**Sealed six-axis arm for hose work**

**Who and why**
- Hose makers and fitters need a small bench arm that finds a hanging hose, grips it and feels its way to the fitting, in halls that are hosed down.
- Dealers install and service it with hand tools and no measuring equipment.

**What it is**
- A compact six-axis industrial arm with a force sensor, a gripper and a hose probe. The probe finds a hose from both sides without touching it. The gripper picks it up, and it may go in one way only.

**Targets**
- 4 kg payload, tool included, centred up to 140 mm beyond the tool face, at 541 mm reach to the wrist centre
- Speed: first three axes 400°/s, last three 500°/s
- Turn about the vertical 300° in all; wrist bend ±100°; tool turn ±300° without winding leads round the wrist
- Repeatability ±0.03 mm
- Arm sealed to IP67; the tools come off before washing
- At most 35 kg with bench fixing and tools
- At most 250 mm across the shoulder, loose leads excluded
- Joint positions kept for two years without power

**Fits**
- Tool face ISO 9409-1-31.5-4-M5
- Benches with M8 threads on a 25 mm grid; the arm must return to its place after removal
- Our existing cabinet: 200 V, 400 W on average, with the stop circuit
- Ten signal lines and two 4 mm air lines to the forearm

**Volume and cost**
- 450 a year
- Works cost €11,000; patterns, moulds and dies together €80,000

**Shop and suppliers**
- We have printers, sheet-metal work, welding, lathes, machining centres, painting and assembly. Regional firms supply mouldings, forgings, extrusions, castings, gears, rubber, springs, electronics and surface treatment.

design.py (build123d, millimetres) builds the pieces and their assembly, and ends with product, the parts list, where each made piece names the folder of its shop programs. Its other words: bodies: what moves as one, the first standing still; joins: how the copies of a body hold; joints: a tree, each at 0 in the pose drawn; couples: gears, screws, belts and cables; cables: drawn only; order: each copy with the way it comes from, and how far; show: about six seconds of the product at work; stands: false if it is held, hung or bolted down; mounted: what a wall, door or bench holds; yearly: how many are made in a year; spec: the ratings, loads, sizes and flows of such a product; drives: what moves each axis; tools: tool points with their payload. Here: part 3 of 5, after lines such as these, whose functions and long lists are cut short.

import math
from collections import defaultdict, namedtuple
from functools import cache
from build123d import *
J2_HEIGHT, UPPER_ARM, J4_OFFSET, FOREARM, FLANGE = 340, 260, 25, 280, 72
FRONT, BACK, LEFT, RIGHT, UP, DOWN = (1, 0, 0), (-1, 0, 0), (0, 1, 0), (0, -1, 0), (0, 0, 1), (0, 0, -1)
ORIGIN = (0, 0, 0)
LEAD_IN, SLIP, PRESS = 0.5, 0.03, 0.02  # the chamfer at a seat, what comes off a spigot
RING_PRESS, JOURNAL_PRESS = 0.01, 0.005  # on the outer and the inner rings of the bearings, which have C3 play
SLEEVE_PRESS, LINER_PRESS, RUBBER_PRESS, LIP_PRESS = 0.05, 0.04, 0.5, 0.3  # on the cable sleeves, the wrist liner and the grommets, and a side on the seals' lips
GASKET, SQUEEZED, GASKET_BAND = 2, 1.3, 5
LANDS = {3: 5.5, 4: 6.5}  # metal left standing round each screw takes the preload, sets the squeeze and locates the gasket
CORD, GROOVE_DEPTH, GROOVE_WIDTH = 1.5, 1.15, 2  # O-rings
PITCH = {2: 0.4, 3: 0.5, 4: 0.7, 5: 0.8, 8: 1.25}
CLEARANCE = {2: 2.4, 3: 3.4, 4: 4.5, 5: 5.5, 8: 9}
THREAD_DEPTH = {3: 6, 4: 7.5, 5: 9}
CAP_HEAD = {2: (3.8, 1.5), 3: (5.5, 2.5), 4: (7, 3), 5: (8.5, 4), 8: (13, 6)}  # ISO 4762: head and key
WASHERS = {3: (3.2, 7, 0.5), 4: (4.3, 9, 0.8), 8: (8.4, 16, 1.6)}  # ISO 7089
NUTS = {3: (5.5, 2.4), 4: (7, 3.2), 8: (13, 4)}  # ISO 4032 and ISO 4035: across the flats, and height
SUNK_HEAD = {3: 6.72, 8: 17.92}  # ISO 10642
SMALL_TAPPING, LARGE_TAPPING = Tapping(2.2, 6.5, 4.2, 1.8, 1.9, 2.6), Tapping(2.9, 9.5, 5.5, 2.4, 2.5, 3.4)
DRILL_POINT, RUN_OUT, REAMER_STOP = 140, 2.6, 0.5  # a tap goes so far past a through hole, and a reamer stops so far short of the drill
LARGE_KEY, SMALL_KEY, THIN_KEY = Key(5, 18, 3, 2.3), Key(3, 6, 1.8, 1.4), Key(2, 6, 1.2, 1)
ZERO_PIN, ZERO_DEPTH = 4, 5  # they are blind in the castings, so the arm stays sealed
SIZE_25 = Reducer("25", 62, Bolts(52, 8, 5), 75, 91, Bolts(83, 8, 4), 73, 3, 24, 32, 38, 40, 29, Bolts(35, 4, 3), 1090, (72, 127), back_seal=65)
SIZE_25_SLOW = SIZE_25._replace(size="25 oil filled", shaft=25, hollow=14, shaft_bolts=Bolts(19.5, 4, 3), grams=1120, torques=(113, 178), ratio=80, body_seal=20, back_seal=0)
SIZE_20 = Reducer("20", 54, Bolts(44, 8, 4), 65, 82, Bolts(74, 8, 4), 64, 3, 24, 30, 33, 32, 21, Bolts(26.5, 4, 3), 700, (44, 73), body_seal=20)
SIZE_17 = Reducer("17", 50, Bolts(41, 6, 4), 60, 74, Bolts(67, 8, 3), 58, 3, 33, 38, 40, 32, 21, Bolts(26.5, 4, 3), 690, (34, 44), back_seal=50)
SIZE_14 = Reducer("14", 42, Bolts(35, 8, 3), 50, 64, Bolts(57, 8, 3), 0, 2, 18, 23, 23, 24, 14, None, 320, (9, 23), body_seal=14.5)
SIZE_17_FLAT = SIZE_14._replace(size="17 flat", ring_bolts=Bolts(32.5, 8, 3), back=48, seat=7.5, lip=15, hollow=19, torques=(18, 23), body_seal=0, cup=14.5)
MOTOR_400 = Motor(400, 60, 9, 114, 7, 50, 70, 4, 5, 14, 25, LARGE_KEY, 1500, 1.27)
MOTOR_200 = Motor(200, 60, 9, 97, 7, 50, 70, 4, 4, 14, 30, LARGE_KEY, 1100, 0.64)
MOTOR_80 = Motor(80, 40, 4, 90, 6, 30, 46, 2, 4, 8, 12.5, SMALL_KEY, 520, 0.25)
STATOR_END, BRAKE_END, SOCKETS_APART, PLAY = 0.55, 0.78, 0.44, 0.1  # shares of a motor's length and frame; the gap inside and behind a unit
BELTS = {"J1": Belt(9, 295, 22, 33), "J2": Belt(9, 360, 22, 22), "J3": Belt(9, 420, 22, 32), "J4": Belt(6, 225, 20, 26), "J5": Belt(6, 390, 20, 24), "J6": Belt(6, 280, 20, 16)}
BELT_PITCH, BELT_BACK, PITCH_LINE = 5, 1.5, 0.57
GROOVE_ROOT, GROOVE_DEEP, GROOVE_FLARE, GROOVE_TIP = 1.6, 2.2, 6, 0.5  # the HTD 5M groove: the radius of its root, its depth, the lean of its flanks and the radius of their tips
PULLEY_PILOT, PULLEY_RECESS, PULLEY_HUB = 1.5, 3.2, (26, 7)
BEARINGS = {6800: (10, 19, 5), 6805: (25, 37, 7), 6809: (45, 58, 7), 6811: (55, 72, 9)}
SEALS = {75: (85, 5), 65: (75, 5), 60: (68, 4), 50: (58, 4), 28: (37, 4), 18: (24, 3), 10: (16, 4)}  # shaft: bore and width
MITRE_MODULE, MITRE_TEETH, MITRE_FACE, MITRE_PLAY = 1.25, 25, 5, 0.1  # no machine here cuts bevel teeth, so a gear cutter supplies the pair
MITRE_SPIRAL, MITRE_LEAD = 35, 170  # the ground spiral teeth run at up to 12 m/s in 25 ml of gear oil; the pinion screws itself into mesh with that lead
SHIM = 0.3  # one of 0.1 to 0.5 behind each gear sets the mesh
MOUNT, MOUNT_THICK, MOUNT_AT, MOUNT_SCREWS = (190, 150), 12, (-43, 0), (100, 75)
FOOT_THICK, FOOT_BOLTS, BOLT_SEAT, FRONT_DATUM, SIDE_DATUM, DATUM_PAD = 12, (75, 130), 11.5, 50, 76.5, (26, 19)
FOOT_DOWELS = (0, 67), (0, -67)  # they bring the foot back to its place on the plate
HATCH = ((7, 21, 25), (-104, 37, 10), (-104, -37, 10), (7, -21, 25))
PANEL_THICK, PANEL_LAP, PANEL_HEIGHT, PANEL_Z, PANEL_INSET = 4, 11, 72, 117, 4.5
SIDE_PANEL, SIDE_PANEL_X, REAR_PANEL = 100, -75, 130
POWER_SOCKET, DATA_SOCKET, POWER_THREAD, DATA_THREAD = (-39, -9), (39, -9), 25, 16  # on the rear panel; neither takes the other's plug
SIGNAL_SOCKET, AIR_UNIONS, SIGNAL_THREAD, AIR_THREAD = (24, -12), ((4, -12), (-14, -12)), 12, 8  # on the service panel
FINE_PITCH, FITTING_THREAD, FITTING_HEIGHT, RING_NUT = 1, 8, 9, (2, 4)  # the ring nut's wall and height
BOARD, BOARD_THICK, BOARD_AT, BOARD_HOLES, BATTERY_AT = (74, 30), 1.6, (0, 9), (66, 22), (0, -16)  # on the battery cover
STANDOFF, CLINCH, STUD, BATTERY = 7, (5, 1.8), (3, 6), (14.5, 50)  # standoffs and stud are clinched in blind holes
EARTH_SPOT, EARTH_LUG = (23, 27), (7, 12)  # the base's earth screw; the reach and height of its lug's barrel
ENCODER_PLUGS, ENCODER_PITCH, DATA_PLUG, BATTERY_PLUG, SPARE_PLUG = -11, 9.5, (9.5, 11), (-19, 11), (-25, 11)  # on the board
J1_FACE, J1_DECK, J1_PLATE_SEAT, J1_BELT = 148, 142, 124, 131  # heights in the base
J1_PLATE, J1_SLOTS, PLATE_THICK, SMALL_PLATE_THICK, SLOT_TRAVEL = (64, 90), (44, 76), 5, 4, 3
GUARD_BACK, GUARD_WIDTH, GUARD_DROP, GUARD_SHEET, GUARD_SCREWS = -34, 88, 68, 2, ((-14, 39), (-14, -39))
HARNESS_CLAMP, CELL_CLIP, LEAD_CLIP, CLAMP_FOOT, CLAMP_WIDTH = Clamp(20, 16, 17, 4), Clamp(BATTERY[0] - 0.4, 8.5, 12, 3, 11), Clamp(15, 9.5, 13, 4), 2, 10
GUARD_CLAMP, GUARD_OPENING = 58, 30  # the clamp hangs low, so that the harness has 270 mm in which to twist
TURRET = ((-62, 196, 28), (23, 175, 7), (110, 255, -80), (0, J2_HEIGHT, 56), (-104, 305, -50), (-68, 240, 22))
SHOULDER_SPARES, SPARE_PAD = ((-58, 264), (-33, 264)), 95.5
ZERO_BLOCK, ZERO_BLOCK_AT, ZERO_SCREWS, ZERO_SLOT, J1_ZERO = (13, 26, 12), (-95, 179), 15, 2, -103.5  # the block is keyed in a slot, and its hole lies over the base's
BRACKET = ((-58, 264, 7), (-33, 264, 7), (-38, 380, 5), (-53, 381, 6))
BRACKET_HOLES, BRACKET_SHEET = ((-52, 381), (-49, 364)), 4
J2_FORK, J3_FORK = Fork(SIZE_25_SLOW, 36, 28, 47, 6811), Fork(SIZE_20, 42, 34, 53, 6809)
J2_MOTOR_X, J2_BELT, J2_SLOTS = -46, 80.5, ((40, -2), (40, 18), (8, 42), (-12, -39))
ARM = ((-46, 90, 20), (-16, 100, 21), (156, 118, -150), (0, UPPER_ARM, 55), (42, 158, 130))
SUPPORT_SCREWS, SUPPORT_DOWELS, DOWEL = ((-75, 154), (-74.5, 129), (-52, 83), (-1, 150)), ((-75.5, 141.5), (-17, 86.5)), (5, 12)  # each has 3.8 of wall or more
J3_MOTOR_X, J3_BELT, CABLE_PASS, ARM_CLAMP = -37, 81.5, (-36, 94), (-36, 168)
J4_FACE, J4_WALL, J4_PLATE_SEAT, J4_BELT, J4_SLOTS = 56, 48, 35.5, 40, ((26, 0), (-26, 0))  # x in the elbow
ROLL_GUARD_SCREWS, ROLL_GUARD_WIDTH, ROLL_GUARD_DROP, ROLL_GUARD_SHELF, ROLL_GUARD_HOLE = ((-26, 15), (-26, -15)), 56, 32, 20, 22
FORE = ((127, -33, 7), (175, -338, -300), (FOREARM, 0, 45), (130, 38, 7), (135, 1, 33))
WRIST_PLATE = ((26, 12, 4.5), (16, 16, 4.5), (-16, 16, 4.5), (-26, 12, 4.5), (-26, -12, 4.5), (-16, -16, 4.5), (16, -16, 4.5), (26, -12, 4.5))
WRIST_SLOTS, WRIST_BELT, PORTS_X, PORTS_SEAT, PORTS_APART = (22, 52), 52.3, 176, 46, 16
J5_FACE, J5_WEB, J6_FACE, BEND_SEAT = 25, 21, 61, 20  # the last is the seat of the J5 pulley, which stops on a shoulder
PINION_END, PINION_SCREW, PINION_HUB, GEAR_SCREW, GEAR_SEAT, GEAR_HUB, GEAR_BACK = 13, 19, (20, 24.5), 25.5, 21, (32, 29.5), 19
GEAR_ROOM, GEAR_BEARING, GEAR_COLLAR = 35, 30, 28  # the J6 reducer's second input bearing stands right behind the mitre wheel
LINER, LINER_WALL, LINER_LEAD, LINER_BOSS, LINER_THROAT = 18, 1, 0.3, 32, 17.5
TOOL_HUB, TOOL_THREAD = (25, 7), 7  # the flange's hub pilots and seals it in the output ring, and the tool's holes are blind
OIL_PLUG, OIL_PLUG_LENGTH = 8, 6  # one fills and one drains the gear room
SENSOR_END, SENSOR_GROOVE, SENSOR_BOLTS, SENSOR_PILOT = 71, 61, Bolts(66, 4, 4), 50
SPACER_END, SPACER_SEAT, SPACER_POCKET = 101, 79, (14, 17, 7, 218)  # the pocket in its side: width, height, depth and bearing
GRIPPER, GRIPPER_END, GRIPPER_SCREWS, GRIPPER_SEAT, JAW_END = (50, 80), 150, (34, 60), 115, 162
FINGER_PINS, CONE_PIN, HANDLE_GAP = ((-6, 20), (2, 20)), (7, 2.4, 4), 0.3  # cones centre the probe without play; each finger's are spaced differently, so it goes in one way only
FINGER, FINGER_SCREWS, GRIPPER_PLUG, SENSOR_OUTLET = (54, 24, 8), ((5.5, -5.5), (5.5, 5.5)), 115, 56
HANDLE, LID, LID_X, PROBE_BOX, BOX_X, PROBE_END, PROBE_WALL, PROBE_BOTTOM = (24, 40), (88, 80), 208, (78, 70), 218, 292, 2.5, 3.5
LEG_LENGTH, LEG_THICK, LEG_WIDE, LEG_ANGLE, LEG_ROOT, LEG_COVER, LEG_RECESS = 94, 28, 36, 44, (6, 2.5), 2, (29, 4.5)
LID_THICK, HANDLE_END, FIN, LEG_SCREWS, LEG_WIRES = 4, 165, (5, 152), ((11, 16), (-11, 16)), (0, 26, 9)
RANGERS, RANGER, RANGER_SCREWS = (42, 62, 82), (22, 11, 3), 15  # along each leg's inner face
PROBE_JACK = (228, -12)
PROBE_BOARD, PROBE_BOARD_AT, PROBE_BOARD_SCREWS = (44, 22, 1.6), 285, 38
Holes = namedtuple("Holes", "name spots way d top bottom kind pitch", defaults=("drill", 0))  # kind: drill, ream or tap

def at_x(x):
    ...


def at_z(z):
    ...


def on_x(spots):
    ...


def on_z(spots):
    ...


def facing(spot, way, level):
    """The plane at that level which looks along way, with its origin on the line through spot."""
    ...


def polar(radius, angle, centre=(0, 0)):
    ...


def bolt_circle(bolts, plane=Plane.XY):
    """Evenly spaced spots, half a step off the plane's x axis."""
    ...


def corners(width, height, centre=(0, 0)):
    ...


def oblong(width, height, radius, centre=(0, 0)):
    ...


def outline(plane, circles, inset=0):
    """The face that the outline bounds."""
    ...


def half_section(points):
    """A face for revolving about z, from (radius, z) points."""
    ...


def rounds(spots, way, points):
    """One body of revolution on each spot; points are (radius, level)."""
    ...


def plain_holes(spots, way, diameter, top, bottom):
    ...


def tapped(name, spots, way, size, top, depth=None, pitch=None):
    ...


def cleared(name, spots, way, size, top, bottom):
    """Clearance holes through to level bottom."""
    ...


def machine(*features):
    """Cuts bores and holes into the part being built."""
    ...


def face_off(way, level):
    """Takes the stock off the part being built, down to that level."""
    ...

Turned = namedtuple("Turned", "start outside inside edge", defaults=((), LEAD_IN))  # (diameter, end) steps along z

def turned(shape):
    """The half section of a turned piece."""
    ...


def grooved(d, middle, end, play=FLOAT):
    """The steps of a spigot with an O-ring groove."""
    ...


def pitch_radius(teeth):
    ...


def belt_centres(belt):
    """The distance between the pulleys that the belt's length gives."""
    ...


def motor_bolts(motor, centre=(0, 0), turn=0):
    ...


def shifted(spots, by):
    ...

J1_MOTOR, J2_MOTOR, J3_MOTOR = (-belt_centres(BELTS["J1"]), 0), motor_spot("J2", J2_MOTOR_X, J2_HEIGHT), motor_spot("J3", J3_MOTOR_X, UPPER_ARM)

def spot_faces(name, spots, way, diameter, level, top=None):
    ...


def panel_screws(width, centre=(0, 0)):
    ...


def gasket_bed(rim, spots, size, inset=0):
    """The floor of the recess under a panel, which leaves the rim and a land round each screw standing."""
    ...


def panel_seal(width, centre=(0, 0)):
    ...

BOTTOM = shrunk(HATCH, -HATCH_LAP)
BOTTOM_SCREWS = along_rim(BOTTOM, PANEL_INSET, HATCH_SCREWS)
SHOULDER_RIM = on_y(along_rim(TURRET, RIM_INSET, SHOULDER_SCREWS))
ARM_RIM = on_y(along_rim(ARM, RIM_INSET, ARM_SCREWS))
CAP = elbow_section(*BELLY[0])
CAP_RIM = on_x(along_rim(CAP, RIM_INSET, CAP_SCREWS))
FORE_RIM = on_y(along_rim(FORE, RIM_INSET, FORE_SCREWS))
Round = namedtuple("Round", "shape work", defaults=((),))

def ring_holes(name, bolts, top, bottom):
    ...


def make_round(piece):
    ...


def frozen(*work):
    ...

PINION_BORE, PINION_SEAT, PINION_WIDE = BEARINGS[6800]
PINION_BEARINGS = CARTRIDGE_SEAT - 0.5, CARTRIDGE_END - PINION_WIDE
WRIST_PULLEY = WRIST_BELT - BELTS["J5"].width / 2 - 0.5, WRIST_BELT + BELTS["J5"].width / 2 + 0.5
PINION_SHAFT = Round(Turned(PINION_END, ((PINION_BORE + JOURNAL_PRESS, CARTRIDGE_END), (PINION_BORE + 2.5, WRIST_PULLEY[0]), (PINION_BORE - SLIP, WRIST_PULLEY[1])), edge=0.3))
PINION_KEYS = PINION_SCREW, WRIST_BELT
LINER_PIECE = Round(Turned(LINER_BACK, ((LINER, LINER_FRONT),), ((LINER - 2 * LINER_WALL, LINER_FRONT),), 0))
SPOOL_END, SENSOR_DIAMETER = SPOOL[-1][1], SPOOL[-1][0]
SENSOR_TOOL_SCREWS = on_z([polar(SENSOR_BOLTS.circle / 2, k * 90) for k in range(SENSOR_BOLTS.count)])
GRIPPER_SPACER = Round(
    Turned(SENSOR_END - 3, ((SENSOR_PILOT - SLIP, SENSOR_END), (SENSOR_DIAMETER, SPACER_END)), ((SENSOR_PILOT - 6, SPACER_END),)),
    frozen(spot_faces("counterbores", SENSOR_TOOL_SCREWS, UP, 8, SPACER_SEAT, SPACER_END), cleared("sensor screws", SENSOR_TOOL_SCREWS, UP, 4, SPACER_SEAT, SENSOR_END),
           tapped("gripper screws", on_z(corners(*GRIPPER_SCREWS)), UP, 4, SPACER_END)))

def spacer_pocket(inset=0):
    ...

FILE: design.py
def make_gripper_spacer():
    with BuildPart() as spacer:
        add(make_round(GRIPPER_SPACER))
        extrude(spacer_pocket(), amount=SPACER_POCKET[2] + 1, dir=(*polar(1, SPACER_POCKET[3]), 0), mode=Mode.SUBTRACT)
    return spacer.part


def key_frame(key, shaft, level):
    """The floor of a key seat on the +x side of a shaft, with x along the shaft."""
    return Plane((shaft / 2 - key.seat, 0, level), x_dir=UP, z_dir=FRONT)


def key_top(key, shaft):
    return shaft / 2 - key.seat + key.width


def key_seat(key, shaft, level):
    """Cuts the seat into the shaft being built."""
    extrude(outline(key_frame(key, shaft, level), [(side * (key.length - key.width) / 2, 0, key.width / 2) for side in (1, -1)]), amount=key.width, mode=Mode.SUBTRACT)


def keyway(key, bore):
    """Cuts the way for the key right through the hub being built."""
    Box(bore / 2 + key.way, key.width, 100, align=(Align.MIN, Align.CENTER, Align.CENTER), mode=Mode.SUBTRACT)


def make_pinion_shaft():
    with BuildPart() as shaft:
        revolve(turned(PINION_SHAFT.shape), Axis.Z)
        for level in PINION_KEYS:
            key_seat(SMALL_KEY, PINION_BORE, level)
    return shaft.part


def make_wrist_liner():
    with BuildPart() as liner:
        revolve(turned(LINER_PIECE.shape), Axis.Z)
        chamfer(liner.edges().filter_by(GeomType.CIRCLE).group_by(SortBy.RADIUS)[-1], LINER_LEAD)
    return liner.part


# ================================================================ pulleys, with z = 0 in the middle of the belt
def tip_radius(teeth):
    return round(pitch_radius(teeth) - PITCH_LINE, 2)


def half_face(belt):
    return belt.width / 2 + 0.5


def groove_side(teeth):
    """One side of a groove on the x axis: the centre of its root, the two ends of its flank, the centre of its rounded tip, and where that meets the rim."""
    tip = tip_radius(teeth)
    root = tip - GROOVE_DEEP + GROOVE_ROOT, 0
    across = GROOVE_ROOT + GROOVE_TIP - polar(root[0], GROOVE_FLARE)[1]
    bearing = GROOVE_FLARE + math.degrees(math.asin(across / (tip - GROOVE_TIP)))
    centre = polar(tip - GROOVE_TIP, bearing)
    return root, polar(GROOVE_ROOT, GROOVE_FLARE + 90, root), polar(GROOVE_TIP, GROOVE_FLARE - 90, centre), centre, polar(tip, bearing)


def belt_grooves(belt, teeth):
    """Cuts the grooves into the pulley being built."""
    (root, low, high, _, rim), beyond = groove_side(teeth), tip_radius(teeth) + 1
    with BuildSketch() as grooves:
        with BuildSketch(mode=Mode.PRIVATE) as groove:
            with BuildLine():
                flank = Line(low, high)
                TangentArc(high, rim, tangent=flank % 1)
                Polyline(rim, (beyond, rim[1]), (beyond, 0))
                mirror(about=Plane.XZ)
                ThreePointArc(low, (root[0] - GROOVE_ROOT, 0), (low[0], -low[1]))
            make_face()
        with PolarLocations(0, teeth):
            add(groove.sketch)
    extrude(grooves.sketch, amount=half_face(belt), both=True, mode=Mode.SUBTRACT)


def pulley_seat(belt):
    """The level that the screws bear on, in a recess for their heads."""
    return half_face(belt) - PULLEY_RECESS


def flange_pulley(belt, unit):
    """It is piloted on the end of a wave generator and screwed to it."""
    half, seat = half_face(belt), pulley_seat(belt)
    inside = (unit.shaft, PULLEY_PILOT - half), (unit.hollow, seat), (unit.shaft_bolts.circle + CAP_HEAD[3][0] + 1, half)
    shape = Turned(-half, ((2 * tip_radius(belt.large), half),), inside, 0.3)
    return Round(shape, frozen(ring_holes("screws", unit.shaft_bolts, seat, PULLEY_PILOT - half)))


def shaft_pulley(belt, key, bore):
    """It is keyed to its shaft, and a set screw bears on the key."""
    half, tip = half_face(belt), tip_radius(belt.large)
    return Round(Turned(-half, ((2 * tip, half),), ((bore, half),), 0.3), frozen(tapped("set screw", [ORIGIN], FRONT, 3, tip, tip - bore / 2 + RUN_OUT - key.way)))


KEYED = {"J5": (THIN_KEY, BEND_SEAT), "J6": (SMALL_KEY, PINION_BORE)}
PULLEYS = {"J1": flange_pulley(BELTS["J1"], SIZE_25), "J2": flange_pulley(BELTS["J2"], SIZE_25_SLOW), "J3": flange_pulley(BELTS["J3"], SIZE_20), "J4": flange_pulley(BELTS["J4"], SIZE_17),
           **{joint: shaft_pulley(BELTS[joint], *hub) for joint, hub in KEYED.items()}}


@cache
def make_pulley(joint):
    with BuildPart() as pulley:
        add(make_round(PULLEYS[joint]))
        belt_grooves(BELTS[joint], BELTS[joint].large)
        if joint in KEYED:
            keyway(*KEYED[joint])
    return pulley.part


def make_main_pulley():
    return make_pulley("J1")


def make_shoulder_pulley():
    return make_pulley("J2")


def make_elbow_pulley():
    return make_pulley("J3")


def make_roll_pulley():
    return make_pulley("J4")


def make_bend_pulley():
    return make_pulley("J5")


def make_pinion_pulley():
    return make_pulley("J6")


# ================================================================ plates, panels and gaskets, flat on z = 0
# holes: (diameter, spots), cut with the outline; slots: (screw, spots, bearing); work: what is drilled afterwards
Plate = namedtuple("Plate", "outline thick holes slots work sinks", defaults=((), None, (), None))


def make_plate(plate):
    with BuildPart() as part:
        with BuildSketch():
            add(outline(Plane.XY, plate.outline))
            for diameter, spots in plate.holes:
                with Locations(*spots):
                    Circle(diameter / 2, mode=Mode.SUBTRACT)
            if plate.slots:
                screw, spots, bearing = plate.slots
                with Locations(*spots):
                    SlotCenterToCenter(SLOT_TRAVEL, CLEARANCE[screw], rotation=bearing, mode=Mode.SUBTRACT)
        extrude(amount=plate.thick)
        machine(*plate.work)
        if plate.sinks:
            screw, spots = plate.sinks
            with Locations(*[(u, v, plate.thick) for u, v in spots]):
                CounterSinkHole(CLEARANCE[screw] / 2, SUNK_HEAD[screw] / 2, counter_sink_angle=90)
    return part.part


def tapped_through(name, spots, size, thick):
    return tapped(name, on_z(spots), UP, size, thick, thick + RUN_OUT)


def motor_plate(motor, circles, thick, screw, slots, bearing):
    """The motor is piloted in it, and its slots let the belt be tensioned."""
    return Plate(circles, thick, ((motor.pilot + 0.2, [(0, 0)]),), (screw, slots, bearing), (tapped_through("motor screws", motor_bolts(motor), motor.screw, thick),))


def panel(width, fittings=(), work=()):
    """fittings: (thread, spots) of what is put through it and held by a ring nut."""
    return Plate(oblong(width, PANEL_HEIGHT, 5), PANEL_THICK, ((CLEARANCE[4], panel_screws(width)), *[(size + 0.3, spots) for size, spots in fittings]), work=work)

J2_BEARING = math.degrees(math.atan2(J2_HEIGHT - J2_MOTOR[1], -J2_MOTOR[0]))
J4_PLATE_SLOTS, WRIST_PLATE_SLOTS = [(v, u) for u, v in J4_SLOTS], corners(*WRIST_SLOTS[::-1])
BOARD_SCREWS, CLIP_SCREW = corners(*BOARD_HOLES, BOARD_AT), (BATTERY_AT[0], BATTERY_AT[1] + CELL_CLIP.reach)
BASE_MOTOR_PLATE = motor_plate(MOTOR_400, oblong(*J1_PLATE, 5), PLATE_THICK, 4, corners(*J1_SLOTS), 0)
SHOULDER_MOTOR_PLATE = motor_plate(MOTOR_400, (*[(*spot, 8) for spot in J2_SLOTS[:3]], (-23, 23, 8), (-23, -23, 8), (*J2_SLOTS[3], 8), (23, -23, 8)), PLATE_THICK, 4, J2_SLOTS, J2_BEARING)
ELBOW_MOTOR_PLATE = motor_plate(MOTOR_80, ((16, 16, 4.5), (1.5, 26, 5), (-1.5, 26, 5), (-16, 16, 4.5), (-16, -16, 4.5), (-1.5, -26, 5), (1.5, -26, 5), (16, -16, 4.5)), SMALL_PLATE_THICK, 4, J4_PLATE_SLOTS, 0)
WRIST_MOTOR_PLATE = motor_plate(MOTOR_80, WRIST_PLATE, SMALL_PLATE_THICK, 3, WRIST_PLATE_SLOTS, 90)
MOUNTING_PLATE = Plate(oblong(*MOUNT, 8, MOUNT_AT), MOUNT_THICK,
                       work=(tapped_through("foot bolts", corners(*FOOT_BOLTS), 8, MOUNT_THICK), Holes("foot dowels", on_z(FOOT_DOWELS), UP, DOWEL[0] - PRESS, MOUNT_THICK, MOUNT_THICK - 7, "ream")), sinks=(8, corners(*MOUNT_SCREWS, MOUNT_AT)))
BOTTOM_PLATE = Plate(BOTTOM, PANEL_THICK, sinks=(3, BOTTOM_SCREWS))
REAR_FITTINGS, SERVICE_FITTINGS = ((POWER_THREAD, (POWER_SOCKET,)), (DATA_THREAD, (DATA_SOCKET,))), ((SIGNAL_THREAD, (SIGNAL_SOCKET,)), (AIR_THREAD, AIR_UNIONS))
REAR, SERVICE = panel(REAR_PANEL, REAR_FITTINGS), panel(SIDE_PANEL, SERVICE_FITTINGS)
BATTERY_COVER = panel(SIDE_PANEL, work=(spot_faces("blind seats of the standoffs and the stud", on_z([*BOARD_SCREWS, CLIP_SCREW]), DOWN, CLINCH[0], -CLINCH[1], 0),))
LEAD_BRACKET = Plate(BRACKET, BRACKET_SHEET, ((CLEARANCE[4], (*SHOULDER_SPARES, BRACKET_HOLES[0])),), work=(tapped_through("lead clip", BRACKET_HOLES[1:], 4, BRACKET_SHEET),))
ENCODER_BOARD = Plate(oblong(*BOARD, 2), BOARD_THICK, ((3.2, corners(*BOARD_HOLES)),))
ENCODER_SOCKETS = [((k - 2.5) * ENCODER_PITCH, ENCODER_PLUGS) for k in range(6)]


def make_base_motor_plate():
    return make_plate(BASE_MOTOR_PLATE)


def make_shoulder_motor_plate():
    return make_plate(SHOULDER_MOTOR_PLATE)


def make_elbow_motor_plate():
    return make_plate(ELBOW_MOTOR_PLATE)


@cache
def make_wrist_motor_plate():
    return make_plate(WRIST_MOTOR_PLATE)


def make_mounting_plate():
    return make_plate(MOUNTING_PLATE)


def make_bottom_plate():
    return make_plate(BOTTOM_PLATE)


def make_rear_panel():
    return make_plate(REAR)


def make_service_panel():
    return make_plate(SERVICE)


def make_battery_cover():
    return make_plate(BATTERY_COVER)


def make_lead_bracket():
    return make_plate(LEAD_BRACKET)


def make_encoder_board():
    return make_plate(ENCODER_BOARD)


GUARD_FRONT, GUARD_BEND, GUARD_APRON = HARNESS_CLAMP.height, GUARD_SHEET, 56
GUARD_CLAMP_SCREW = cleared("clamp screw", on_x([(HARNESS_CLAMP.reach, -GUARD_CLAMP)]), FRONT, 4, GUARD_FRONT + GUARD_SHEET, GUARD_FRONT)
GUARD_SLOT_DROP = 9


def guard_shelf():
    end = GUARD_FRONT - GUARD_BEND - 6
    return outline(Plane.XY, oblong(end - GUARD_BACK, GUARD_WIDTH, 4, ((end + GUARD_BACK) / 2, 0)))


def make_belt_guard():
    """It lies under the J1 pulley, with its top at z = 0; the apron in front carries the harness clamp."""
    outer = GUARD_FRONT + GUARD_SHEET
    with BuildPart() as guard:
        with BuildSketch(Plane.XZ) as section:
            Polygon((0, 0), (0, -GUARD_SHEET), (GUARD_FRONT, -GUARD_SHEET), (GUARD_FRONT, -GUARD_DROP), (outer, -GUARD_DROP), (outer, 0), align=None)
            fillet([v for v in section.vertices() if (v.X, v.Y) == (outer, 0)], GUARD_BEND + GUARD_SHEET)
            fillet([v for v in section.vertices() if (v.X, v.Y) == (GUARD_FRONT, -GUARD_SHEET)], GUARD_BEND)
        extrude(amount=GUARD_APRON / 2, both=True)
        with BuildSketch():
            add(guard_shelf())
            with Locations(*GUARD_SCREWS):
                Circle(CLEARANCE[4] / 2, mode=Mode.SUBTRACT)
        extrude(amount=-GUARD_SHEET)
        with BuildSketch():
            Circle(GUARD_OPENING / 2)
            Rectangle(outer + 1, GUARD_OPENING, align=(Align.MIN, Align.CENTER))
        extrude(amount=-GUARD_SLOT_DROP, mode=Mode.SUBTRACT)
        machine(GUARD_CLAMP_SCREW)
    return guard.part


def roll_guard_flat(end):
    """The guard's outline, square at that distance below the J4 axis."""
    half = ROLL_GUARD_WIDTH / 2
    with BuildSketch() as flat:
        add(outline(Plane.XY, ((end + 10, half - 6, 6), (-8, half - 6, 6), *[(*spot, 6) for spot in ROLL_GUARD_SCREWS], (-8, 6 - half, 6), (end + 10, 6 - half, 6))))
        split(bisect_by=at_x(end), keep=Keep.BOTTOM)
        Circle(ROLL_GUARD_HOLE / 2, mode=Mode.SUBTRACT)
        with Locations(*ROLL_GUARD_SCREWS):
            Circle(CLEARANCE[4] / 2, mode=Mode.SUBTRACT)
    return flat.face()


def make_elbow_guard():
    """It stands behind the J4 pulley, with its face on the pads at z = 0; the shelf shuts the gap over the motor."""
    inner = ROLL_GUARD_DROP - GUARD_SHEET
    start = inner - GUARD_BEND - 1
    with BuildPart() as guard:
        with BuildSketch(Plane.XZ) as section:
            Polygon((start, 0), (ROLL_GUARD_DROP, 0), (ROLL_GUARD_DROP, ROLL_GUARD_SHELF), (inner, ROLL_GUARD_SHELF), (inner, GUARD_SHEET), (start, GUARD_SHEET), align=None)
            fillet([v for v in section.vertices() if (v.X, v.Y) == (ROLL_GUARD_DROP, 0)], GUARD_BEND + GUARD_SHEET)
            fillet([v for v in section.vertices() if (v.X, v.Y) == (inner, GUARD_SHEET)], GUARD_BEND)
        extrude(amount=ROLL_GUARD_WIDTH / 2, both=True)
        extrude(roll_guard_flat(start), amount=GUARD_SHEET, dir=UP)
    return guard.part


def make_gasket(rim, spots, size):
    """It is stuck on a cover's rim, over the lands."""
    with BuildPart() as gasket:
        with BuildSketch():
            add(outline(Plane.XY, rim, 0.2))
            add(outline(Plane.XY, rim, GASKET_BAND + 0.2), mode=Mode.SUBTRACT)
            with Locations(*spots):
                Circle(LANDS[size] / 2 + 2.5)
                Circle(LANDS[size] / 2, mode=Mode.SUBTRACT)
            add(outline(Plane.XY, rim, 0.2), mode=Mode.INTERSECT)
        extrude(amount=GASKET)
    return gasket.part


def make_bedded_gasket(rim, spots, size, opening):
    """It is stuck in its bed in the base."""
    bed = gasket_bed(rim, spots, size, 0.2)
    with BuildPart() as gasket:
        with BuildSketch():
            add(bed)
            add(outline(Plane.XY, opening), mode=Mode.SUBTRACT)
        extrude(amount=GASKET)
    return gasket.part


@cache
def make_shoulder_gasket():
    return make_gasket(TURRET, [(x, z) for x, _, z in SHOULDER_RIM], 4)


@cache
def make_arm_gasket():
    return make_gasket(ARM, [(x, z) for x, _, z in ARM_RIM], 4)


@cache
def make_forearm_gasket():
    return make_gasket(FORE, [(x, z) for x, _, z in FORE_RIM], 3)


def make_cap_gasket():
    return make_gasket(CAP, [(y, z) for _, y, z in CAP_RIM], 4)


def make_bottom_gasket():
    return make_bedded_gasket(BOTTOM, BOTTOM_SCREWS, 3, HATCH)


@cache
def make_side_gasket():
    return make_bedded_gasket(*panel_seal(SIDE_PANEL))


def make_rear_gasket():
    return make_bedded_gasket(*panel_seal(REAR_PANEL))


# ================================================================ milled blocks
Block = namedtuple("Block", "length width height radius spots seat pins cross", defaults=((), ()))  # with counterbored holes for M4 screws
ZEROING_BLOCK = Block(ZERO_BLOCK[1], ZERO_BLOCK[2], ZERO_BLOCK[0], 1, corners(ZERO_SCREWS, 0)[:2], 8,
                      cross=(Holes("zeroing hole of J1", [(0, 0, ZERO_BLOCK_AT[0] - J1_ZERO)], RIGHT, ZERO_PIN, ZERO_BLOCK[2] / 2, -ZERO_BLOCK[2] / 2 - 0.5, "ream"),))
GRIPPER_FINGER = Block(*FINGER, 2, shifted(FINGER_SCREWS, (-FINGER[0] / 2, 0)), 4, [(u, 0) for u in sorted({*FINGER_PINS[0], *FINGER_PINS[1]})])
FINGER_MIDDLE = GRIPPER_END + 1 + FINGER[0] / 2


def block_work(block):
    work = [spot_faces("counterbores", on_z(block.spots), UP, 8, block.seat, block.height), cleared("screws", on_z(block.spots), UP, 4, block.seat, 0)]
    return work + [Holes("cone pins", on_z(block.pins), UP, DOWEL[0] - PRESS, block.height, -0.5, "ream")] * bool(block.pins)


def make_block(block):
    with BuildPart() as part:
        with BuildSketch():
            RectangleRounded(block.length, block.width, block.radius)
        extrude(amount=block.height)
        machine(*block_work(block), *block.cross)
    return part.part


def make_zeroing_block():
    return make_block(ZEROING_BLOCK)


def make_finger():
    return make_block(GRIPPER_FINGER)


# ================================================================ the printed probe, with z along the tool axis and the fingers at +y and -y
LID_SCREWS = corners(PROBE_BOX[0] - 8, PROBE_BOX[1] - 8)
LEG_SCREW_SPOTS = [(u, v * side) for side in (1, -1) for u, v in LEG_SCREWS]
PROBE_POSTS, JACK_SPOT = corners(PROBE_BOARD_SCREWS, 0)[:2], [(0, PROBE_JACK[1], PROBE_JACK[0])]
PROBE_FLOOR, BOX_MOUTH = PROBE_END - PROBE_BOTTOM, LID_X + LID_THICK
# A leg lies on its inner face, with x along it.
LEG_PLANE = Plane((0, LEG_ROOT[1], PROBE_END + LEG_ROOT[0]), x_dir=(0, *polar(1, 90 - LEG_ANGLE)), z_dir=(0, *polar(1, -LEG_ANGLE)))
LEG_TOP, LEG_POCKET = LEG_THICK - LEG_COVER, (22, LEG_LENGTH - PROBE_WALL, LEG_WIDE - 10)
LEG_COVER_START = 19
LEG_COVER_SCREWS = [(u, v) for u in (30, LEG_LENGTH - 5) for v in (LEG_WIDE / 2 - 2.5, 2.5 - LEG_WIDE / 2)]
RANGER_SPOTS = [(u, v) for u in RANGERS for v in (RANGER_SCREWS / 2, -RANGER_SCREWS / 2)]


def make_probe_lid():
    with BuildPart() as lid:
        extrude(outline(at_z(LID_X), oblong(*LID, 1.5)), amount=BOX_X - LID_X)
        extrude(outline(at_z(BOX_MOUTH), oblong(PROBE_BOX[0] + 0.6, PROBE_BOX[1] + 0.6, 1.8)), amount=BOX_X - BOX_MOUTH, mode=Mode.SUBTRACT)
        extrude(outline(at_z(HANDLE_END), oblong(HANDLE[0], HANDLE[1] - 2 * HANDLE_GAP, 1)), amount=LID_X - HANDLE_END)
        with BuildSketch(Plane.XZ):
            Polygon((-HANDLE[0] / 2 - 6, FIN[1]), (HANDLE[0] / 2 + 6, FIN[1]), (HANDLE[0] / 2 + 6, HANDLE_END), (HANDLE[0] / 2, HANDLE_END + 7), (-HANDLE[0] / 2, HANDLE_END + 7), (-HANDLE[0] / 2 - 6, HANDLE_END), align=None)
        extrude(amount=FIN[0] / 2, both=True)
        add(plain_holes(on_z(LID_SCREWS), UP, SMALL_TAPPING.hole, BOX_MOUTH, LID_X) + plain_holes(on_z(LID_SCREWS), UP, 5, LID_X + 2, LID_X), mode=Mode.SUBTRACT)
        add(plain_holes([ORIGIN], UP, LARGE_TAPPING.pilot, BOX_MOUTH, BOX_MOUTH - LARGE_TAPPING.length), mode=Mode.SUBTRACT)
        (base, tip, high), face = CONE_PIN, HANDLE[1] / 2
        for way, pins in zip((LEFT, RIGHT), FINGER_PINS):
            add(rounds([(0, 0, FINGER_MIDDLE + u) for u in pins], way, [(0, face), (base / 2, face), (tip / 2, face - high), (tip / 2, face - high - 1), (0, face - high - 1)]), mode=Mode.SUBTRACT)
    return lid.part


def make_probe_box():
    with BuildPart() as box:
        extrude(outline(at_z(BOX_MOUTH), oblong(*PROBE_BOX, 1.5)), amount=PROBE_END - BOX_MOUTH)
        with BuildSketch(at_z(BOX_MOUTH)):
            Rectangle(PROBE_BOX[0] - 2 * PROBE_WALL, PROBE_BOX[1] - 2 * PROBE_WALL)
            with Locations(*LID_SCREWS):
                RectangleRounded(7, 7, 2, mode=Mode.SUBTRACT)
        extrude(amount=PROBE_FLOOR - BOX_MOUTH, mode=Mode.SUBTRACT)
        add(plain_holes(on_z(PROBE_POSTS), UP, 6, PROBE_FLOOR, PROBE_BOARD_AT))
        add(plain_holes(on_z(PROBE_POSTS), UP, SMALL_TAPPING.pilot, PROBE_END - 1, PROBE_BOARD_AT), mode=Mode.SUBTRACT)
        add(plain_holes(on_z(LID_SCREWS), UP, SMALL_TAPPING.pilot, BOX_MOUTH + 7, BOX_MOUTH), mode=Mode.SUBTRACT)
        add(plain_holes(on_z(LEG_SCREW_SPOTS), UP, LARGE_TAPPING.hole, PROBE_END, PROBE_FLOOR), mode=Mode.SUBTRACT)
        add(plain_holes([(0, LEG_WIRES[1], 0), (0, -LEG_WIRES[1], 0)], UP, LEG_WIRES[2], PROBE_END, PROBE_FLOOR), mode=Mode.SUBTRACT)
        add(plain_holes(JACK_SPOT, BACK, 8.2, PROBE_BOX[0] / 2, PROBE_BOX[0] / 2 - PROBE_WALL), mode=Mode.SUBTRACT)
    return box.part


@cache
def make_probe_leg():
    start, end, wide = LEG_POCKET
    root_holes = plain_holes(on_z(LEG_SCREWS), UP, LARGE_TAPPING.pilot, PROBE_END + 8, PROBE_END - 1) + plain_holes(on_z([LEG_WIRES[:2]]), UP, LEG_WIRES[2], PROBE_END + 16, PROBE_END - 1)
    with BuildPart() as leg:
        extrude(outline(Plane.XY, oblong(2 * LEG_LENGTH, LEG_WIDE, 1)), amount=LEG_TOP)
        for plane in (at_z(PROBE_END), facing(ORIGIN, LEFT, LEG_ROOT[1] - 1)):
            split(bisect_by=Plane(LEG_PLANE.location.inverse() * plane.location), keep=Keep.TOP)
        extrude(outline(at_z(PROBE_WALL), oblong(end - start, wide, 2, ((start + end) / 2, 0))), amount=LEG_TOP, mode=Mode.SUBTRACT)
        with Locations((start - 2, 0, PROBE_WALL)):
            Box(LEG_RECESS[0] + PROBE_WALL + 2 - start, wide, LEG_RECESS[1], align=(Align.MIN, Align.CENTER, Align.MIN))
        extrude(outline(Plane.XY, oblong(2 * LEG_RECESS[0], wide, 1)), amount=LEG_RECESS[1], mode=Mode.SUBTRACT)
        add([LEG_PLANE.location.inverse() * hole for hole in root_holes], mode=Mode.SUBTRACT)
        add(plain_holes(on_z(LEG_COVER_SCREWS), UP, SMALL_TAPPING.pilot, LEG_TOP, LEG_TOP - 6), mode=Mode.SUBTRACT)
        add(plain_holes(on_z(RANGER_SPOTS), UP, CLEARANCE[2], PROBE_WALL, 0), mode=Mode.SUBTRACT)
        with BuildSketch():
            with Locations(*[(u, 0) for u in RANGERS]):
                SlotOverall(8, 4)
        extrude(amount=PROBE_WALL, mode=Mode.SUBTRACT)
    return leg.part


@cache
def make_leg_cover():
    return make_plate(Plate(oblong(LEG_LENGTH - LEG_COVER_START, LEG_WIDE, 1, ((LEG_LENGTH + LEG_COVER_START) / 2, 0)), LEG_COVER, ((SMALL_TAPPING.hole, LEG_COVER_SCREWS),)))


# ================================================================ bought: reducers, motors and their drives
def thread(d, start, end, male=False, pitch=None):
    return {"male": male, "d": d, "pitch": pitch or PITCH[d], "from": [round(v, 3) for v in start], "to": [round(v, 3) for v in end]}


def blind_threads(spots, size, mouth, floor):
    return [thread(size, (x, y, mouth), (x, y, floor)) for x, y, _ in spots]


def cup_end(unit):
    return unit.cup or unit.lip - 2.5


def ring_depth(unit):
    return 2 * unit.ring_bolts.size + 0.5


@cache
def circular_spline(unit):
    body = grooved(unit.body, unit.body_seal, unit.seat, SLIP) if unit.body_seal else ((unit.body - SLIP, unit.seat),)
    outside = [*body, (unit.flange - SLIP, unit.lip)] + [(unit.back - SLIP, unit.length)] * bool(unit.back)
    with BuildPart() as housing:
        revolve(turned(Turned(unit.nose, outside, ((unit.ring + PLAY, cup_end(unit) + PLAY), (unit.shaft + PLAY, unit.length)))), Axis.Z)
        machine(ring_holes("flange screws", unit.flange_bolts, unit.lip, unit.seat))
        if unit.back_seal:
            middle = (o_ring_bore(unit.back_seal) + CORD) / 2
            revolve(half_section(corners(GROOVE_WIDTH, 2 * (GROOVE_DEPTH - PLAY), (middle, unit.length))), Axis.Z, mode=Mode.SUBTRACT)
    return housing.part


@cache
def flexspline(unit):
    bore = TOOL_HUB[0] if unit is SIZE_17_FLAT else unit.shaft + PLAY
    with BuildPart() as ring:
        revolve(turned(Turned(0, ((unit.ring - SLIP, cup_end(unit)),), ((bore, ring_depth(unit) + 1.5), (unit.ring - 2, cup_end(unit))), 0.3)), Axis.Z)
        add(plain_holes(bolt_circle(unit.ring_bolts), UP, unit.ring_bolts.size, ring_depth(unit), 0), mode=Mode.SUBTRACT)
    return ring.part


# Each joint's reducer, and the level at which its input shaft ends: in front of the output ring, or behind the housing.
INPUTS = {"J1": (SIZE_25, J1_BELT + half_face(BELTS["J1"]) - PULLEY_PILOT - J1_FACE), "J2": (SIZE_25_SLOW, J2_BELT - half_face(BELTS["J2"]) + PULLEY_PILOT - J2_FORK.face),
          "J3": (SIZE_20, J3_BELT - half_face(BELTS["J3"]) + PULLEY_PILOT - J3_FORK.face), "J4": (SIZE_17, J4_BELT + half_face(BELTS["J4"]) - PULLEY_PILOT - J4_FACE),
          "J5": (SIZE_14, WRIST_PULLEY[1] - J5_FACE), "J6": (SIZE_17_FLAT, J6_FACE - GEAR_SEAT - SHIM)}
# The two wrist shafts end in keyed seats: J5's beyond a shoulder, J6's beyond the collar and the journal of its bearing.
INPUT_KEYS = {"J5": (BEND_SEAT, WRIST_BELT - J5_FACE), "J6": (SIZE_17_FLAT.shaft, J6_FACE - GEAR_SCREW)}
INPUT_STEPS = {"J5": ((SIZE_14.shaft - SLIP, WRIST_PULLEY[0] - J5_FACE),),
               "J6": ((SIZE_17_FLAT.shaft - SLIP, SIZE_17_FLAT.length + PLAY), (GEAR_COLLAR, J6_FACE - GEAR_BEARING - BEARINGS[6805][2]), (BEARINGS[6805][0] + JOURNAL_PRESS, J6_FACE - GEAR_BEARING))}


def input_threads(joint):
    unit, end = INPUTS[joint]
    return blind_threads(bolt_circle(unit.shaft_bolts), 3, end, end - math.copysign(8, end)) if unit.shaft_bolts else []


def wave_generator(joint):
    unit, end = INPUTS[joint]
    first, last = (end, unit.length - 1) if end < 0 else (TOOL_HUB[1] + 0.5 if joint == "J6" else 1, end)
    seat, key_level = INPUT_KEYS.get(joint, (unit.shaft, None))
    steps = (unit.shaft - SLIP, cup_end(unit) - 6), (unit.ring - 2 - PLAY, cup_end(unit)), *INPUT_STEPS.get(joint, ()), (seat - SLIP, last)
    with BuildPart() as shaft:
        revolve(turned(Turned(first, steps, ((unit.hollow, last),), 0.3)), Axis.Z)
        if unit.shaft_bolts:
            add(plain_holes(bolt_circle(unit.shaft_bolts), UP, 3, end, end - math.copysign(8, end)), mode=Mode.SUBTRACT)
        else:
            key_seat(THIN_KEY, seat, key_level)
    return shaft.part


def motor_levels(motor):
    """Where the stator, the brake and the encoder end."""
    return -round(STATOR_END * motor.length), -round(BRAKE_END * motor.length), -motor.length


def motor_sockets(motor):
    """The mouths of the power socket and of the encoder socket: in the end of the 200 W motor, and in the +x side of the others."""
    if motor is MOTOR_200:
        return [(-motor.frame / 6, side * motor.frame / 3, -motor.length) for side in (1, -1)]
    return [(motor.frame / 2, side * SOCKETS_APART * motor.frame / 2, sum(motor_levels(motor)[1:]) / 2) for side in (1, -1)]


def motor_key(motor):
    """The level of the middle of its key."""
    return motor.reach - 1 - motor.key.length / 2


def motor_section(motor, level):
    across = motor.bolt_circle - CAP_HEAD[motor.screw][0] - 1.2
    with BuildSketch(at_z(level)) as section:
        Rectangle(motor.frame, motor.frame)
        Rectangle(across, across, rotation=45, mode=Mode.INTERSECT)
    return section.sketch


@cache
def stator(motor):
    end = motor_levels(motor)[0]
    with BuildPart() as case:
        extrude(outline(Plane.XY, oblong(motor.frame, motor.frame, motor.corner)), amount=-motor.flange)
        extrude(motor_section(motor, end), amount=-end - motor.flange)
        revolve(turned(Turned(0, ((motor.pilot - SLIP, 2.5),), edge=0)), Axis.Z)
        add(plain_holes([ORIGIN], UP, motor.frame / 2, -motor.flange, end) + plain_holes([ORIGIN], UP, motor.shaft + PLAY, 3, end), mode=Mode.SUBTRACT)
        add(plain_holes(on_z(motor_bolts(motor)), UP, motor.screw if motor is MOTOR_200 else CLEARANCE[motor.screw], 0, -motor.flange), mode=Mode.SUBTRACT)
    return case.part


@cache
def rotor(motor):
    stator_end, brake_end, _ = motor_levels(motor)
    with BuildPart() as shaft:
        revolve(turned(Turned(brake_end - 6, ((motor.shaft, stator_end + PLAY), (motor.frame / 2 - 1, -motor.flange - PLAY), (motor.shaft, motor.reach)))), Axis.Z)
        key_seat(motor.key, motor.shaft, motor_key(motor))
    return shaft.part


@cache
def brake(motor):
    start, end, _ = motor_levels(motor)
    with BuildPart() as case:
        extrude(motor_section(motor, end), amount=start - end)
        Hole((motor.shaft + PLAY) / 2)
    return case.part


@cache
def encoder(motor):
    _, start, end = motor_levels(motor)
    with BuildPart() as cap:
        extrude(motor_section(motor, end), amount=start - end)
        face_off(FRONT, 0.35 * motor.frame)
        if motor is MOTOR_200:
            face_off(DOWN, motor.length - 6)
            with Locations(*motor_sockets(motor)):
                Box(12, 0.14 * motor.frame, 6, align=(Align.CENTER, Align.CENTER, Align.MIN))
        else:
            with Locations(*motor_sockets(motor)):
                Box(0.15 * motor.frame, 0.14 * motor.frame, 12, align=(Align.MAX, Align.CENTER, Align.CENTER))
        add(plain_holes([ORIGIN], UP, motor.shaft + PLAY, start, start - 7), mode=Mode.SUBTRACT)
    return cap.part


def motor_pulley_screw(belt, motor):
    """The set screw's size, length and level, and the radius of its hole's mouth."""
    return (3, 6, 0, tip_radius(belt.small)) if motor is MOTOR_80 else (4, 4, -half_face(belt) - 1 - PULLEY_HUB[1] / 2, PULLEY_HUB[0] / 2)


@cache
def motor_pulley(belt, motor):
    half, tip, cheek = half_face(belt), tip_radius(belt.small), belt.width / 10
    size, _, level, mouth = motor_pulley_screw(belt, motor)
    hub = () if motor is MOTOR_80 else ((PULLEY_HUB[0], -half - cheek),)
    with BuildPart() as pulley:
        revolve(turned(Turned(-half - cheek - PULLEY_HUB[1] * len(hub), (*hub, (2 * tip + 4, -half), (2 * tip, half), (2 * tip + 4, half + cheek)), ((motor.shaft + SLIP, half + cheek),), 0)), Axis.Z)
        belt_grooves(belt, belt.small)
        keyway(motor.key, motor.shaft)
        add(plain_holes([(0, 0, level)], FRONT, size, mouth + 1, motor.shaft / 2), mode=Mode.SUBTRACT)
    return pulley.part


def timing_belt(joint):
    """Its back, from the driven pulley at the origin to the motor's on the x axis; the teeth are left off."""
    belt = BELTS[joint]
    wheels = (0, 0, tip_radius(belt.large)), (belt_centres(belt), 0, tip_radius(belt.small))
    with BuildPart() as band:
        with BuildSketch():
            add(outline(Plane.XY, wheels, -BELT_BACK))
            add(outline(Plane.XY, wheels), mode=Mode.SUBTRACT)
        extrude(amount=belt.width / 2, both=True)
    return band.part


def tooth_gap(radius, module, backlash, tip):
    """The face between two involute teeth of 20 degrees, on the x axis, out to the radius tip."""
    base, root = radius * math.cos(math.radians(20)), radius - 1.25 * module

    def involute(r):
        pressure = math.acos(min(1, base / r))
        return math.tan(pressure) - pressure

    flank = [polar(r, math.degrees((math.pi * module / 4 + backlash / 2) / radius + involute(r) - involute(radius))) for r in (root, (root + tip) / 2, tip)]
    other, beyond = [(u, -v) for u, v in flank], tip + module
    mouth = Wire.make_polygon([flank[2], (beyond, flank[2][1]), (beyond, other[2][1]), other[2]], close=False)
    return Face(Wire([Edge.make_three_point_arc(*flank), *mouth.edges(), Edge.make_three_point_arc(*other[::-1]), Edge.make_line(other[0], flank[0])]))


def mitre_gear(hub, hand, key, bore, screw_level):
    """Spiral bevel teeth of that hand, with the apex of their cone at the origin; hub is the (radius, z) contour from behind the teeth round to the bore."""
    radius = MITRE_MODULE * MITRE_TEETH / 2
    cone, slant = radius * math.sqrt(2), MITRE_MODULE / math.sqrt(2)
    toe = 1 - MITRE_FACE / cone
    tip, heel = (radius + slant, radius - slant), (radius - 1.7 * slant, radius + 1.7 * slant)
    gap = Plane((0, 0, 2 * radius), x_dir=(1, 0, -1), z_dir=(1, 0, 1)) * tooth_gap(cone, MITRE_MODULE, MITRE_PLAY, cone + 1.1 * MITRE_MODULE)
    twist = hand * math.degrees(math.sqrt(2) * math.tan(math.radians(MITRE_SPIRAL)))
    with BuildPart() as groove:
        loft([Rot(0, 0, twist * math.log(share)) * scale(gap, by=share, about=ORIGIN, mode=Mode.PRIVATE) for share in (toe - 0.03, (toe + 1) / 2, 1.03)])
    with BuildPart() as gear:
        revolve(half_section([(hub[-1][0], toe * heel[1]), (toe * heel[0], toe * heel[1]), (toe * tip[0], toe * tip[1]), tip, heel, (min(heel[0], hub[0][0]), hub[0][1] if hub[0][0] > heel[0] else heel[1]), *hub]), Axis.Z)
        with PolarLocations(0, MITRE_TEETH):
            add(groove.part, mode=Mode.SUBTRACT)
        with Locations((0, 0, screw_level - key.length / 2 - 0.5)):
            Box(bore / 2 + key.way, key.width, 20, align=(Align.MIN, Align.CENTER, Align.MIN), mode=Mode.SUBTRACT)
        add(plain_holes([(0, 0, screw_level)], FRONT, 3, hub[0][0] + 1, bore / 2), mode=Mode.SUBTRACT)
    return gear.part


def mitre_wheel():
    (diameter, end), unit = GEAR_HUB, SIZE_17_FLAT
    return mitre_gear([(diameter / 2, GEAR_BACK), (diameter / 2, end), (unit.shaft / 2, end), (unit.shaft / 2, GEAR_SEAT), (unit.hollow / 2, GEAR_SEAT)], 1, THIN_KEY, unit.shaft, GEAR_SCREW)


def mitre_pinion():
    (diameter, end), bore, seat = PINION_HUB, (PINION_BORE + SLIP) / 2, PINION_BEARINGS[0] - SHIM
    return mitre_gear([(diameter / 2, end), (bore + 2.5, end), (bore + 2.5, seat), (bore, seat)], -1, SMALL_KEY, PINION_BORE, PINION_SCREW)


# ================================================================ bought: bearings, seals and fasteners
@cache
def bearing_ring(number, outer):
    bore, outside, width = BEARINGS[number]
    inner, over = (bore + 0.5 * (outside - bore), outside) if outer else (bore, bore + 0.32 * (outside - bore))
    return make_round(Round(Turned(0, ((over, width),), ((inner, width),), 0.3)))


@cache
def shaft_seal(shaft):
    """Its closed back is at z = 0; its rubber rim is tight in the seat, and its lip presses on the shaft."""
    bore, width, r = SEALS[shaft][0] + 0.2, SEALS[shaft][1], shaft / 2
    with BuildPart() as seal:
        revolve(half_section([(r + 0.6, 0), (bore / 2, 0), (bore / 2, -width), (bore / 2 - 1, -width), (bore / 2 - 1, -1), (r + 1.4, -1), (r + 1, 0.3 - width), (r + 0.3, 0.3 - width), (r - LIP_PRESS, 1 - width)]), Axis.Z)
    return seal.part


def o_ring_bore(d):
    return math.floor(d - 2 * GROOVE_DEPTH)


def o_ring(d):
    with BuildPart() as ring:
        Torus((o_ring_bore(d) + CORD) / 2, CORD / 2)
    return ring.part


def hex_socket(key, top, depth):
    with BuildSketch(at_z(top)) as socket:
        RegularPolygon(key / 2, 6, major_radius=False)
    return Solid.extrude(socket.sketch.face(), (0, 0, -depth))


def shank(size, length):
    return [(0, -length), (0.38 * size, -length), (size / 2, 0.12 * size - length)]


def headed(points, key, top, depth):
    socket = hex_socket(key, top, depth)
    with BuildPart() as screw:
        revolve(half_section([*points, (0, top)]), Axis.Z)
        add(socket, mode=Mode.SUBTRACT)
    return screw.part


@cache
def cap_screw(size, length):
    head, key = CAP_HEAD[size]
    return headed([*shank(size, length), (size / 2, 0), (head / 2, 0), (head / 2, 0.9 * size), (0.45 * head, size)], key, size, 0.55 * size)


@cache
def sunk_screw(size, length):
    return headed([*shank(size, length), (size / 2, (size - SUNK_HEAD[size]) / 2), (SUNK_HEAD[size] / 2, 0)], 2, 0, 1.3)


@cache
def set_screw(size, length):
    return headed([*shank(size, length), (size / 2, 0)], size / 2, 0, 0.39 * length)


@cache
def tapping_screw(kind):
    size, length, head, high, *_ = kind
    with BuildPart() as screw:
        revolve(half_section([(0, -length), (0.2, -length), (size / 2, 0.8 * size - length), (size / 2, 0), (head / 2, 0), (head / 2, 1), (head / 3, high), (0, high)]), Axis.Z)
        with Locations((0, 0, high)):
            for turn in (0, 90):
                Box(size, 0.5, 2, rotation=(0, 0, turn), mode=Mode.SUBTRACT)
    return screw.part


@cache
def parallel_key(key):
    with BuildPart() as part:
        with BuildSketch():
            SlotOverall(key.length - PLAY, key.width - PRESS)
        extrude(amount=key.width)
    return part.part

def oil_plug():
    return headed([*shank(OIL_PLUG, OIL_PLUG_LENGTH), (OIL_PLUG / 2, 0)], 4, 0, 3)


def cone_pin():
    """Its shoulder is at z = 0, and its shank is pressed in below."""
    base, tip, high = CONE_PIN
    with BuildPart() as pin:
        revolve(half_section([*shank(DOWEL[0], FINGER[2] - 1), (DOWEL[0] / 2, 0), (base / 2, 0), (tip / 2, high), (0, high)]), Axis.Z)
    return pin.part


def nut(size):
    across, height = NUTS[size]
    with BuildPart() as part:
        with BuildSketch():
            RegularPolygon(across / 2, 6, major_radius=False)
            Circle(size / 2, mode=Mode.SUBTRACT)
        extrude(amount=height)
    return part.part


def tube(bore, outside, length, edge=0):
    return make_round(Round(Turned(0, ((outside, length),), ((bore, length),) if bore else (), edge)))


def clinched(diameter, length):
    """It stands on a panel's face at z = 0."""
    return make_round(Round(Turned(-CLINCH[1], ((CLINCH[0] + 0.09, 0), (diameter, length)), edge=0)))


def blind_standoff():
    with BuildPart() as standoff:
        add(clinched(CLINCH[0], STANDOFF))
        add(plain_holes([ORIGIN], UP, 3, STANDOFF, STANDOFF - THREAD_DEPTH[3]), mode=Mode.SUBTRACT)
    return standoff.part


def ring_nut(size):
    wall, height = RING_NUT
    with BuildPart() as ring:
        add(tube(size, size + 2 * wall, height))
        with Locations((0, 0, height)):
            Box(2 * size, 2, 2, mode=Mode.SUBTRACT)
    return ring.part


def earth_lug():
    reach, height = EARTH_LUG
    with BuildPart() as lug:
        extrude(outline(Plane.XY, ((0, 0, 4), (reach, 0, 2.5))), amount=WASHERS[4][2])
        Hole(WASHERS[4][0] / 2)
        add(plain_holes([(reach, 0, 0)], UP, 4, height, 0))
    return lug.part


# ================================================================ bought: bumpers, clamps and connectors
def bumper(size):
    start, spigot = (PLAY - size.spigot[1], [(size.spigot[0] - SLIP, 0)]) if size.spigot else (0, [])
    return make_round(Round(Turned(start, (*spigot, (size.diameter, size.height)), ((CLEARANCE[4], size.insert), (CAP_HEAD[4][0] + 0.5, size.height)), 0.6)))


def grommet(hole, bore, collar):
    """It is pushed into a hole whose mouth is at z = 0."""
    return make_round(Round(Turned(-6, ((hole + RUBBER_PRESS, 0), (hole + 2 * collar, 1))[:1 + bool(collar)], ((bore, bool(collar)),), 0)))


def clamp_grip(bore):
    """Its two collars stand on either side of the clamp's loop."""
    half, collar = CLAMP_WIDTH / 2, HARNESS_CLAMP.bore + 2
    return make_round(Round(Turned(-half - 1, ((collar, -half), (HARNESS_CLAMP.bore + RUBBER_PRESS, half), (collar, half + 1)), ((bore, half + 1),), 0)))


@cache
def loop_clamp(clamp):
    """Its screw is at the origin, and its loop lies along y."""
    with BuildPart() as part:
        with BuildSketch(Plane.XZ):
            with Locations((-CLAMP_WIDTH / 2, 0)):
                Rectangle(clamp.reach + CLAMP_WIDTH / 2 + 3, CLAMP_FOOT, align=Align.MIN)
            with Locations((clamp.reach, 0)):
                Rectangle(6, clamp.height, align=(Align.CENTER, Align.MIN))
            with Locations((clamp.reach, clamp.height)):
                Circle(clamp.bore / 2 + 1.2)
                Circle(clamp.bore / 2, mode=Mode.SUBTRACT)
                if clamp.mouth:
                    Rectangle(clamp.mouth, clamp.bore, align=(Align.CENTER, Align.MIN), mode=Mode.SUBTRACT)
        extrude(amount=CLAMP_WIDTH / 2, both=True)
        add(plain_holes([ORIGIN], UP, CLEARANCE[clamp.screw], CLAMP_FOOT, 0), mode=Mode.SUBTRACT)
    return part.part


@cache
def fitting(size, bore):
    """A socket or air union on a wall whose face is z = 0; it is sold with a seal in its collar."""
    with BuildPart() as part:
        revolve(turned(Turned(-FITTING_THREAD, ((size, FITTING_HEIGHT),), ((bore, FITTING_HEIGHT),) if bore else ())), Axis.Z)
        with BuildSketch():
            RegularPolygon(size / 2 + 1.5, 6, major_radius=False, rotation=30)
            Circle(size / 2 - 1, mode=Mode.SUBTRACT)
        extrude(amount=3)
    return part.part


def fitting_threads(size, plugged=False):
    return [thread(size, ORIGIN, (0, 0, -FITTING_THREAD), True, FINE_PITCH)] + [thread(size, (0, 0, 3), (0, 0, FITTING_HEIGHT), True, FINE_PITCH)] * plugged


PLUG_GRIP = 5


def plug_outlet(size):
    return 1.7 * size, 0, 1.2 * size


def plug_ring(size):
    """It screws onto a socket that ends at z = 0."""
    with BuildPart() as ring:
        revolve(turned(Turned(-PLUG_GRIP, ((size + 4, 0.6 * size),), edge=1)), Axis.Z)
        add(plain_holes([ORIGIN], UP, size, 0, -PLUG_GRIP), mode=Mode.SUBTRACT)
    return ring.part


def angle_plug(size):
    """It stands on its ring, and its cable leaves along x."""
    reach, _, level = plug_outlet(size)
    with BuildPart() as plug:
        revolve(turned(Turned(0.6 * size, ((size + 1, 1.75 * size),), edge=1)), Axis.Z)
        add(rounds([(0, 0, level)], FRONT, [(0, 0), (0.45 * size, 0), (0.45 * size, 1.1 * size), (0.33 * size, reach), (0, reach)]))
    return plug.part


# ================================================================ bought: the tool's units, with z along the tool axis
SENSOR_SEAT, SENSOR_GLAND, GUIDE, JAW_SCREW = SPOOL_END + 8, 54, (16, 140, 147), GRIPPER_END + 1 + FINGER_SCREWS[0][0]
GRIPPER_SOCKET, GRIPPER_PINION = GRIPPER[1] / 2 + FITTING_HEIGHT + 3, 4


def force_sensor():
    steps = (SENSOR_PILOT - SLIP, SPOOL_END), (SENSOR_DIAMETER, SENSOR_GROOVE), (SENSOR_DIAMETER - 4, SENSOR_GROOVE + 2), (SENSOR_DIAMETER, SENSOR_END)
    with BuildPart() as sensor:
        revolve(turned(Turned(SPOOL_END - 3, steps)), Axis.Z)
        add(plain_holes([(0, 0, SENSOR_OUTLET)], LEFT, 8, SENSOR_GLAND, SENSOR_DIAMETER / 2 - 2))
        add(plain_holes([ORIGIN], UP, SENSOR_PILOT, SENSOR_END, SENSOR_END - 3.5) + plain_holes(SENSOR_TOOL_SCREWS, UP, 4, SENSOR_END, SENSOR_END - 7), mode=Mode.SUBTRACT)
        add(plain_holes(bolt_circle(SENSOR_BOLTS), UP, 8, SENSOR_END, SENSOR_SEAT) + plain_holes(bolt_circle(SENSOR_BOLTS), UP, CLEARANCE[4], SENSOR_SEAT, SPOOL_END), mode=Mode.SUBTRACT)
    return sensor.part
